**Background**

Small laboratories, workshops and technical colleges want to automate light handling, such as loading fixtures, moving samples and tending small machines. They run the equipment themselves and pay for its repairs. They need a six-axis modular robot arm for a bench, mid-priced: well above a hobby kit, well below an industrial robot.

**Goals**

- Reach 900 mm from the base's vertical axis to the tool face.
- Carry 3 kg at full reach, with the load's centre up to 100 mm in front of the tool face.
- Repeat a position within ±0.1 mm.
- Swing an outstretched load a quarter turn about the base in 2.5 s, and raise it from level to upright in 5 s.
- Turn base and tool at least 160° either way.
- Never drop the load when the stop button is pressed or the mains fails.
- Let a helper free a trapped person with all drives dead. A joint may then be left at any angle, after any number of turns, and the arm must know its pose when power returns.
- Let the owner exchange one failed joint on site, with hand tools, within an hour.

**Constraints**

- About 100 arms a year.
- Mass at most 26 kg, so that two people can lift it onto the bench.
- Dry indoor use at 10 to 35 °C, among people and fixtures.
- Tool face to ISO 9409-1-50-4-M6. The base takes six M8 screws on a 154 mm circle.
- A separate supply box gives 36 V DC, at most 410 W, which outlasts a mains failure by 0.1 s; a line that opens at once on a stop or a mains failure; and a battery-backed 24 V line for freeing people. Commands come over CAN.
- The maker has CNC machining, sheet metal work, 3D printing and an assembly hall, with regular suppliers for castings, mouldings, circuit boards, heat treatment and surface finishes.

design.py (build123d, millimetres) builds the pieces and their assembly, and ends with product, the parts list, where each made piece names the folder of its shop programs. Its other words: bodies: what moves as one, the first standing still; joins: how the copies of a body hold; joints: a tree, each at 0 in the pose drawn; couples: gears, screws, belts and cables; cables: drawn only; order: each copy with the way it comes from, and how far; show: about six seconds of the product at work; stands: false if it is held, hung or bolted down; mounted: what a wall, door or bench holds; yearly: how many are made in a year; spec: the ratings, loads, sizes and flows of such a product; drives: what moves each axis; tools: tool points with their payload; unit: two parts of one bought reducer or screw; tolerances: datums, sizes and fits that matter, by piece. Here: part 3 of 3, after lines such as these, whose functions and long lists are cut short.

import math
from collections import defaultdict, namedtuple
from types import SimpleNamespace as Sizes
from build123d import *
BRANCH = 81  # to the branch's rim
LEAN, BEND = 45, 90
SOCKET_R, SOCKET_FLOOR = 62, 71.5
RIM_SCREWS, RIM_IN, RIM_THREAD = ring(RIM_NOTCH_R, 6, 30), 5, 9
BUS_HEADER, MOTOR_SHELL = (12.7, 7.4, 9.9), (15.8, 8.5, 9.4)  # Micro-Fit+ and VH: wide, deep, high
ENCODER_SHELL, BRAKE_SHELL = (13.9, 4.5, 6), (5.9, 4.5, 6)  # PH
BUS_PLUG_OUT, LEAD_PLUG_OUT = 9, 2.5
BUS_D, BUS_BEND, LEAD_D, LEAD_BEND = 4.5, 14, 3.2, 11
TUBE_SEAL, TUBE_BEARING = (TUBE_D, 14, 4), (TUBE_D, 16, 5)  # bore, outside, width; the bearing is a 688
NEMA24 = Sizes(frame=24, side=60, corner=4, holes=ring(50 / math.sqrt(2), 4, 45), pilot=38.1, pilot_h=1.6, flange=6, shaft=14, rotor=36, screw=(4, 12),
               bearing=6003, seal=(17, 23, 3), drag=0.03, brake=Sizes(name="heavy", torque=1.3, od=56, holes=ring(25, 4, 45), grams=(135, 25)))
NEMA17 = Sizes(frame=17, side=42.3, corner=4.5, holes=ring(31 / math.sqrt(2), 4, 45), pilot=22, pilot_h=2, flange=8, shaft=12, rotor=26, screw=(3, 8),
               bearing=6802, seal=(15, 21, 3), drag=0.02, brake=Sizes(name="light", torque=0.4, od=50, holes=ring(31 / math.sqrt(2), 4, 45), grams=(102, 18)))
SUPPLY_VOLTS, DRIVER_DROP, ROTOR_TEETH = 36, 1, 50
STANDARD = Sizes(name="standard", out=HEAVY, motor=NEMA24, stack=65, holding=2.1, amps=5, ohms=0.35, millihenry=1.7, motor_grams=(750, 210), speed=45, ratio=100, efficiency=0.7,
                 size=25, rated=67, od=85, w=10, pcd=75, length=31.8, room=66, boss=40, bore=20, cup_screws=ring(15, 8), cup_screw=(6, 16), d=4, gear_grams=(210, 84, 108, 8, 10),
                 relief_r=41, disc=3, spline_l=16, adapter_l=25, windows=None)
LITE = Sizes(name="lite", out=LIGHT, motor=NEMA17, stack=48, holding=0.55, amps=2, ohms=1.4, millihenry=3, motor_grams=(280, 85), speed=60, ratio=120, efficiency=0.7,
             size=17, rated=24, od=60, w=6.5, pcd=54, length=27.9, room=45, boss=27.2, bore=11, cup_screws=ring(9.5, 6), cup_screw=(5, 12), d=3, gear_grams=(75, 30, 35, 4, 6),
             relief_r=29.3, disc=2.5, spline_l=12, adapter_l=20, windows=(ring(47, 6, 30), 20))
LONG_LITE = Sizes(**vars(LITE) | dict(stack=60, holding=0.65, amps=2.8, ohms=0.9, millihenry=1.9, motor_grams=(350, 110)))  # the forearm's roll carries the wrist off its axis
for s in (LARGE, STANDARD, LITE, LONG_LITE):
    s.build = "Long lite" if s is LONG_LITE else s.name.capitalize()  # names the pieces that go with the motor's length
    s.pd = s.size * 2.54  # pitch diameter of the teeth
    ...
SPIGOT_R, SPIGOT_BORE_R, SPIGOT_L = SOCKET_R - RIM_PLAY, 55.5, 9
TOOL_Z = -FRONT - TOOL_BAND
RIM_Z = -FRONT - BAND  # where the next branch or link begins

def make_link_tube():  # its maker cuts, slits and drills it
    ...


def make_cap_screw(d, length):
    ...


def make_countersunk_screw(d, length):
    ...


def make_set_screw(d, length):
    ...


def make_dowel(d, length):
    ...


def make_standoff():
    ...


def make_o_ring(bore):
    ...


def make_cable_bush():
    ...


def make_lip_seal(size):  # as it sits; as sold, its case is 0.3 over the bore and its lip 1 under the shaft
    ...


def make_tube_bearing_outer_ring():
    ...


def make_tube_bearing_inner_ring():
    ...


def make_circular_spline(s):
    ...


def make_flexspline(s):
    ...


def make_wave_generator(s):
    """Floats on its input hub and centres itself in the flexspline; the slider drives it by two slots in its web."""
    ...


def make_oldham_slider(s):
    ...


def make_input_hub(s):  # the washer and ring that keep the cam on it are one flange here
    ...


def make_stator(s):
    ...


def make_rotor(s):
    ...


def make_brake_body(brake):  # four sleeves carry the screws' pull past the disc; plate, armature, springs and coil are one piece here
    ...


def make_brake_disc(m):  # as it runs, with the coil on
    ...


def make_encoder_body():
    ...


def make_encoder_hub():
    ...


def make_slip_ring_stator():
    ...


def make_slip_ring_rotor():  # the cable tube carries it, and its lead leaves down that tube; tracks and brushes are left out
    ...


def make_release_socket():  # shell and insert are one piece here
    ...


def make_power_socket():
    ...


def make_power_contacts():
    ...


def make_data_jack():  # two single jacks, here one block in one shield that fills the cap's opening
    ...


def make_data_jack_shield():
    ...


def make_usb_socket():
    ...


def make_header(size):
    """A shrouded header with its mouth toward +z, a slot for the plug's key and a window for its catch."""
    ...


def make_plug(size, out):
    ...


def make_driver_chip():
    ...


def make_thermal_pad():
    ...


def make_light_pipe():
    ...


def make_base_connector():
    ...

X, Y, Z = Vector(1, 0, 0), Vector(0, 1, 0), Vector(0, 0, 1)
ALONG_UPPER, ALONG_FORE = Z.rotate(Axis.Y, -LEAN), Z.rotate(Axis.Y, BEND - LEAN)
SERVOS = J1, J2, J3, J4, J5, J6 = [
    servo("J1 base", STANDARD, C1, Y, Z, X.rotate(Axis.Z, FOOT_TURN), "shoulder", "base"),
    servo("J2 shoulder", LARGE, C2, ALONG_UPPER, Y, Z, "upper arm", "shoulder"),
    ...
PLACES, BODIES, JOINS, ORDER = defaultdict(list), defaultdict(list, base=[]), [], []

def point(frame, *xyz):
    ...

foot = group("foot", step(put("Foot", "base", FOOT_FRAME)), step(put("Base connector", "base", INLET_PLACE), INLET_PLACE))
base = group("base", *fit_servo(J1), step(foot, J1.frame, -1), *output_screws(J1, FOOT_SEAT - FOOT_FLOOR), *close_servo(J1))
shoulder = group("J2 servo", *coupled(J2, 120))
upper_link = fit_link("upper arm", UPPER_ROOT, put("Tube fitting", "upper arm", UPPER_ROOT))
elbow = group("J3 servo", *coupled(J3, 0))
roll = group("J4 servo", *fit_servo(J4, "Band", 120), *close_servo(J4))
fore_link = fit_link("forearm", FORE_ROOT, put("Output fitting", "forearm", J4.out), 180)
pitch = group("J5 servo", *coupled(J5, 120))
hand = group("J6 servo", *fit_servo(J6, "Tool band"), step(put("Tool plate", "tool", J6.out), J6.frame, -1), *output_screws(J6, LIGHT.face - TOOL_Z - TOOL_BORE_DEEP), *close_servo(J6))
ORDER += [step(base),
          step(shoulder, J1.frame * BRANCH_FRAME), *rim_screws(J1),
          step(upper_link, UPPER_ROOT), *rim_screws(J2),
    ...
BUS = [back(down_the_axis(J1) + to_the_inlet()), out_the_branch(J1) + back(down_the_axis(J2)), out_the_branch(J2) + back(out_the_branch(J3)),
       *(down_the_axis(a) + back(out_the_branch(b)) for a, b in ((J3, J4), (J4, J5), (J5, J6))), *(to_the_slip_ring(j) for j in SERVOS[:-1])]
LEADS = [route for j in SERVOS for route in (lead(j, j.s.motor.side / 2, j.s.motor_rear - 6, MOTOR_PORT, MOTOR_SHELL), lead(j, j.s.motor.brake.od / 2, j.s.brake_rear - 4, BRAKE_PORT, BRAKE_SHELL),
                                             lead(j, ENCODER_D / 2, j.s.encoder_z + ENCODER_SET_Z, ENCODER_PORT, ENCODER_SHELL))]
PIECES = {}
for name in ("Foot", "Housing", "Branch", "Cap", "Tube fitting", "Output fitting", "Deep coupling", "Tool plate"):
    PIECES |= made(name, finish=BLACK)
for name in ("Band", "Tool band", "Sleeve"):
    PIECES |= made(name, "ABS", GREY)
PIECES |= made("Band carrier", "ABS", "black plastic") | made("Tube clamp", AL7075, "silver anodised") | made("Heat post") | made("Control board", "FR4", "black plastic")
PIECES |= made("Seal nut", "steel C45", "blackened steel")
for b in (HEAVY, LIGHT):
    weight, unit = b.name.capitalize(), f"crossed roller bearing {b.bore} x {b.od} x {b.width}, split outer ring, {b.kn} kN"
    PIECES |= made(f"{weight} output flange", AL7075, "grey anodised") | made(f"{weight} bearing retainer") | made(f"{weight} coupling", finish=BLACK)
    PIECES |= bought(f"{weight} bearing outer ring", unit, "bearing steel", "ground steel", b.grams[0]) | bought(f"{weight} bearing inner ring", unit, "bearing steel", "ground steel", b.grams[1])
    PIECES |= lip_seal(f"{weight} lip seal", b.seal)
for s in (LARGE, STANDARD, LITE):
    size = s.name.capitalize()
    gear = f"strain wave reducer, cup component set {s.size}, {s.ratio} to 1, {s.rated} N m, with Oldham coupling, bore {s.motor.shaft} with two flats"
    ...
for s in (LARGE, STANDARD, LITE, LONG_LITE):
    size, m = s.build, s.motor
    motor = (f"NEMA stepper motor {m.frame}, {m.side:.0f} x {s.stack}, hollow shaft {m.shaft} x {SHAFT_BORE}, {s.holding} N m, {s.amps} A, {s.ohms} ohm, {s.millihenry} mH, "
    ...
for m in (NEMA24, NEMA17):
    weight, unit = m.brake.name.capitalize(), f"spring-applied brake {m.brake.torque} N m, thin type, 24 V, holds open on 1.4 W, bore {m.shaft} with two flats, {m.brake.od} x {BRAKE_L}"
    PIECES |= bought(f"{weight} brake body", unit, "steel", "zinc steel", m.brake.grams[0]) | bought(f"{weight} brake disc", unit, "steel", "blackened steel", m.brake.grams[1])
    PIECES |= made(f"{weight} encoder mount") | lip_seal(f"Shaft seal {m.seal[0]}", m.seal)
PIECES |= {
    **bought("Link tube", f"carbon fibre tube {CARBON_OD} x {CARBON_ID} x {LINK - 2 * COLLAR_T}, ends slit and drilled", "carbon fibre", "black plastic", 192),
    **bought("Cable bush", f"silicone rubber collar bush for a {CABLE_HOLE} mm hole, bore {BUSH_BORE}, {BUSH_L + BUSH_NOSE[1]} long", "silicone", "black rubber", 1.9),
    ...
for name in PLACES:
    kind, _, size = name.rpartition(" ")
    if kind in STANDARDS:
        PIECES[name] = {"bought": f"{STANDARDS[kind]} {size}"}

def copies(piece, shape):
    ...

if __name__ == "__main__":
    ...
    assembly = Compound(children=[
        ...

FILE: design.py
        *copies("Standard wave generator", make_wave_generator(STANDARD)),  # Standard wave generator
        *copies("Standard Oldham slider", make_oldham_slider(STANDARD)),  # Standard Oldham slider
        *copies("Standard input hub", make_input_hub(STANDARD)),  # Standard input hub
        *copies("Standard motor stator", make_stator(STANDARD)),  # Standard motor stator
        *copies("Standard motor rotor", make_rotor(STANDARD)),  # Standard motor rotor
        *copies("Lite circular spline", make_circular_spline(LITE)),  # Lite circular spline
        *copies("Lite flexspline", make_flexspline(LITE)),  # Lite flexspline
        *copies("Lite wave generator", make_wave_generator(LITE)),  # Lite wave generator
        *copies("Lite Oldham slider", make_oldham_slider(LITE)),  # Lite Oldham slider
        *copies("Lite input hub", make_input_hub(LITE)),  # Lite input hub
        *copies("Lite motor stator", make_stator(LITE)),  # Lite motor stator
        *copies("Lite motor rotor", make_rotor(LITE)),  # Lite motor rotor
        *copies("Long lite motor stator", make_stator(LONG_LITE)),  # Long lite motor stator
        *copies("Long lite motor rotor", make_rotor(LONG_LITE)),  # Long lite motor rotor
        *copies("Heavy brake body", make_brake_body(NEMA24.brake)),  # Heavy brake body
        *copies("Heavy brake disc", make_brake_disc(NEMA24)),  # Heavy brake disc
        *copies("Light brake body", make_brake_body(NEMA17.brake)),  # Light brake body
        *copies("Light brake disc", make_brake_disc(NEMA17)),  # Light brake disc
        *copies("Shaft seal 17", make_lip_seal(NEMA24.seal)),  # Shaft seal 17
        *copies("Shaft seal 15", make_lip_seal(NEMA17.seal)),  # Shaft seal 15
        *copies("Shaft seal 8", make_lip_seal(TUBE_SEAL)),  # Shaft seal 8
        *copies("Tube bearing outer ring", make_tube_bearing_outer_ring()),  # Tube bearing outer ring
        *copies("Tube bearing inner ring", make_tube_bearing_inner_ring()),  # Tube bearing inner ring
        *copies("Slip ring stator", make_slip_ring_stator()),  # Slip ring stator
        *copies("Slip ring rotor", make_slip_ring_rotor()),  # Slip ring rotor
        *copies("Link tube", make_link_tube()),  # Link tube
        *copies("Cable bush", make_cable_bush()),  # Cable bush
        *copies("Encoder body", make_encoder_body()),  # Encoder body
        *copies("Encoder hub", make_encoder_hub()),  # Encoder hub
        *copies("Power socket", make_power_socket()),  # Power socket
        *copies("Power contacts", make_power_contacts()),  # Power contacts
        *copies("Data jack", make_data_jack()),  # Data jack
        *copies("Data jack shield", make_data_jack_shield()),  # Data jack shield
        *copies("USB socket", make_usb_socket()),  # USB socket
        *copies("Release socket", make_release_socket()),  # Release socket
        *copies("Driver chip", make_driver_chip()),  # Driver chip
        *copies("Thermal pad", make_thermal_pad()),  # Thermal pad
        *copies("Light pipe", make_light_pipe()),  # Light pipe
        *copies("Bus header", make_header(BUS_HEADER)),  # Bus header
        *copies("Bus plug", make_plug(BUS_HEADER, BUS_PLUG_OUT)),  # Bus plug
        *copies("Motor header", make_header(MOTOR_SHELL)),  # Motor header
        *copies("Motor plug", make_plug(MOTOR_SHELL, LEAD_PLUG_OUT)),  # Motor plug
        *copies("Encoder header", make_header(ENCODER_SHELL)),  # Encoder header
        *copies("Encoder plug", make_plug(ENCODER_SHELL, LEAD_PLUG_OUT)),  # Encoder plug
        *copies("Brake header", make_header(BRAKE_SHELL)),  # Brake header
        *copies("Brake plug", make_plug(BRAKE_SHELL, LEAD_PLUG_OUT)),  # Brake plug
        *copies("Standoff", make_standoff()),  # Standoff
        *copies("Base connector", make_base_connector()),  # Base connector
        *copies("Cap screw M3x6", make_cap_screw(3, 6)),  # Cap screw M3x6
        *copies("Cap screw M3x8", make_cap_screw(3, 8)),  # Cap screw M3x8
        *copies("Cap screw M3x10", make_cap_screw(3, 10)),  # Cap screw M3x10
        *copies("Cap screw M3x12", make_cap_screw(3, 12)),  # Cap screw M3x12
        *copies("Cap screw M3x20", make_cap_screw(3, 20)),  # Cap screw M3x20
        *copies("Cap screw M3x25", make_cap_screw(3, 25)),  # Cap screw M3x25
        *copies("Cap screw M4x12", make_cap_screw(4, 12)),  # Cap screw M4x12
        *copies("Cap screw M4x16", make_cap_screw(4, 16)),  # Cap screw M4x16
        *copies("Cap screw M4x20", make_cap_screw(4, 20)),  # Cap screw M4x20
        *copies("Cap screw M4x25", make_cap_screw(4, 25)),  # Cap screw M4x25
        *copies("Cap screw M5x12", make_cap_screw(5, 12)),  # Cap screw M5x12
        *copies("Cap screw M5x20", make_cap_screw(5, 20)),  # Cap screw M5x20
        *copies("Cap screw M5x30", make_cap_screw(5, 30)),  # Cap screw M5x30
        *copies("Cap screw M6x16", make_cap_screw(6, 16)),  # Cap screw M6x16
        *copies("Cap screw M6x25", make_cap_screw(6, 25)),  # Cap screw M6x25
        *copies("Cap screw M8x20", make_cap_screw(8, 20)),  # Cap screw M8x20
        *copies("Countersunk screw M3x6", make_countersunk_screw(3, 6)),  # Countersunk screw M3x6
        *copies("Countersunk screw M3x8", make_countersunk_screw(3, 8)),  # Countersunk screw M3x8
        *copies("Countersunk screw M3x10", make_countersunk_screw(3, 10)),  # Countersunk screw M3x10
        *copies("Countersunk screw M3x16", make_countersunk_screw(3, 16)),  # Countersunk screw M3x16
        *copies("Countersunk screw M4x12", make_countersunk_screw(4, 12)),  # Countersunk screw M4x12
        *copies("Countersunk screw M5x14", make_countersunk_screw(5, 14)),  # Countersunk screw M5x14
        *copies("Dowel 3x8", make_dowel(3, 8)),  # Dowel 3x8
        *copies("Dowel 3x18", make_dowel(3, 18)),  # Dowel 3x18
        *copies("Dowel 4x12", make_dowel(4, 12)),  # Dowel 4x12
        *copies("Dowel 4x20", make_dowel(4, 20)),  # Dowel 4x20
        *copies("O ring 60x1", make_o_ring(60)),  # O ring 60x1
        *copies("O ring 65x1", make_o_ring(65)),  # O ring 65x1
        *copies("O ring 85x1", make_o_ring(85)),  # O ring 85x1
        *copies("O ring 90x1", make_o_ring(90)),  # O ring 90x1
        *copies("O ring 110x1", make_o_ring(110)),  # O ring 110x1

        *copies("Set screw M3x3", make_set_screw(3, 3)),  # Set screw M3x3
    ])

AXES = [(J1, Z, 0), (J2, Y, -LEAN), (J3, Y, BEND), (J4, ALONG_FORE, 0), (J5, Y, 180 + LEAN - BEND), (J6, -Z, 0)]  # each axis, and its angle from the arm standing straight
CHAIN = ["base", "shoulder", "upper arm", "elbow", "forearm", "wrist", "tool"]

product = {
    "name": "Six-axis modular robot arm, 900 mm reach",
    "yearly": 100,
    "pieces": PIECES,
    "bodies": dict(BODIES),
    "joins": JOINS,
    # Each axis has its full turn. Where the arm would fold into itself or the table, the controller stops it short.
    # No cable winds up, so a joint that was turned by hand may stand at any angle; its encoder reads that at power-up.
    "joints": [*({"name": j.joint, "type": "hinge", "on": CHAIN[k], "moves": CHAIN[k + 1], "at": list(j.centre), "axis": list(axis), "range": [-180 - angle, 180 - angle]} for k, (j, axis, angle) in enumerate(AXES)),
               *({"name": j.rotor, "type": "hinge", "on": j.case, "moves": j.rotor, "at": list(j.centre), "axis": list(axis)} for j, axis, _ in AXES)],
    # The first two servos stand on their outputs, so their rotors turn the way their housings do.
    "couples": [{"follows": j.rotor, "drive": j.joint, "ratio": j.s.ratio if j in (J1, J2) else -j.s.ratio, "between": j.wave + j.flexspline, "unit": True} for j in SERVOS],
    # Stretched out with 3 kg, and at top speed in a quarter of a second, J1 needs 23 N m, J2 113, J3 49 and J4 14, or 16 with the load 100 off the flange.
    # At top speed they pull out at 102, 193, 102 and 36 N m, so none uses more than 59% of that.
    # At rest that load leaves 0.58 N m at J2's brake, 0.4 at J3's and 0.1 at J4's: under half of what each holds.
    "drives": [{"joint": j.joint, "by": j.motor, "rated": j.s.torque, "peak": j.s.peak, "speed": j.s.speed, "brake": True} for j in SERVOS],
    "tools": [{"on": "Tool plate-1", "at": point(J6.frame, 0, 0, TOOL_Z), "payload_kg": 3}],
    # Supply: a box that stands apart; its lead ends at the base connector, whose earth pin bonds the foot. It gives three rails:
    #   36 V DC, 12 A from an isolated mains unit, through a 15 A fuse and a DC contactor that closes over a precharge resistor. A buffer holds it for 0.1 s if the mains fails.
    #     Each driver sets its current by its load; all six at their rated torque and speed take 315 W at the shafts and 410 W from the supply.
    #   RUN, 36 V, 40 mA, through a safety relay. The latching stop button or a mains dip opens it at once, and the contactor 0.5 s later.
    #   RELEASE, 24 V, 1 A from a battery, live only while a selector holds the contactor open.
    # Bus: 2 x 1.5 mm2 for 36 V, and 4 x 0.2 mm2 for CAN, RUN and RELEASE, in thin ETFE, from the base connector to J1's board and on from board to board, on Micro-Fit+ plugs.
    #   It crosses J1 to J5 through a slip ring each, so no length of it moves. A slip ring's outer lead plugs into its own board, and its inner one into the neighbour's; J1's ends on the base connector.
    #   The computer's CAN adapter has one 120 ohm terminator, and a switch on J6's board puts the other in. The RJ45 sockets in each cap lie on the same pair.
    #   Each cap's XT90 sockets give 36 V, 2 A through a fuse and a diode: a short there leaves the arm running, and nothing can be fed in past the contactor.
    # On each board: 36 V through a 5 A fuse to the suppressor, the DRV8462 and the brake's relay; 5 V, 0.5 A from an LM2594HV for CAN; 3.3 V, 0.2 A from an AMS1117 for controller, inertial sensor and encoder.
    #   ESD arrays stand at the USB socket, at the RJ45 sockets and at the header that takes the slip ring's lead.
    # Each motor hangs on its board's DRV8462 by a four-core lead and a VH plug: 7.1 A at the crest in J1 to J3, 4 A in J4, 2.8 A in J5 and J6. At top speed their back EMF is 25 V at most.
    # Each brake hangs on its board's two-pole relay by a two-core lead and a PH plug. RUN feeds that relay's coil. While it is pulled in, a MOSFET chops 36 V to 24 V to open the brake, and to less to keep it open.
    # Each encoder is read over SPI by its board's STM32G431, through a six-core lead and a PH plug. If a joint strays from its steps, or the board's supply sinks, the controller drops its relay too.
    # Stop: without RUN each relay cuts both ends of its brake's coil off the rail, whatever MOSFET, controller or a driven motor do. A 40 V suppressor quenches the coil, and the brake is shut in 25 ms.
    #   Until then the motors keep their torque, so the arm doesn't drop: RUN also keeps each driver awake, over a capacitor that lets it go 0.15 to 0.3 s later.
    #   The 23 W that J2 gives back when it lowers 3 kg are taken by the windings. There are no fans.
    # Freeing someone: a dropped relay puts its brake on RELEASE, behind two contacts of the M8 socket in that servo's cap. A 2 m lead with two pad switches in series, normally open, 24 V, 1 A, comes in the box.
    #   Plugged in there, with a pad strapped to each of the helper's palms, it joins the two contacts while the arm presses on both pads. Then the joint turns by hand with every drive dead;
    #   a helper bears the arm, which takes 170 N at full reach.
    "cables": [*({"d": BUS_D, "finish": "black rubber", "through": route} for route in BUS), *({"d": LEAD_D, "finish": "grey rubber", "through": route} for route in LEADS)],
    "order": ORDER,
    "tolerances": {"Branch": {"features": [{"at": [0, 0, BRANCH - RIM_IN], "d": 2 * SOCKET_R, "size": "H7"}]},
                   **{piece: {"features": [{"at": [SPIGOT_R, 0, rim - RIM_IN], "size": "h6"}]}
                      for piece, rim in (("Tube fitting", 0), ("Deep coupling", RIM_Z), ("Heavy coupling", RIM_Z), ("Light coupling", RIM_Z))}},
    "show": [{"move": dict(zip((j.joint for j in SERVOS), angles)), "seconds": seconds} for angles, seconds in (
        ((-30, 44, 30, 0, -74, -90), 2), ((-30, 55, 35, 0, -90, -90), 0.5), ((-30, 44, 30, 0, -74, -90), 0.5), ((105, 44, 30, 0, -74, 90), 3),
        ((105, 55, 35, 0, -90, 90), 0.5), ((60, 22, 0, 90, -45, 0), 1.5))],
    "stands": False,
    "mounted": ["Foot-1"],
    "spec": {"grams": 20000,
             "loads": [{"on": "Tool plate-1", "newtons": 30}], "volts": SUPPLY_VOLTS, "watts": 410, "mates": [["Tool plate-1", "PCD 50"], ["Foot-1", "PCD 154"]]},
}
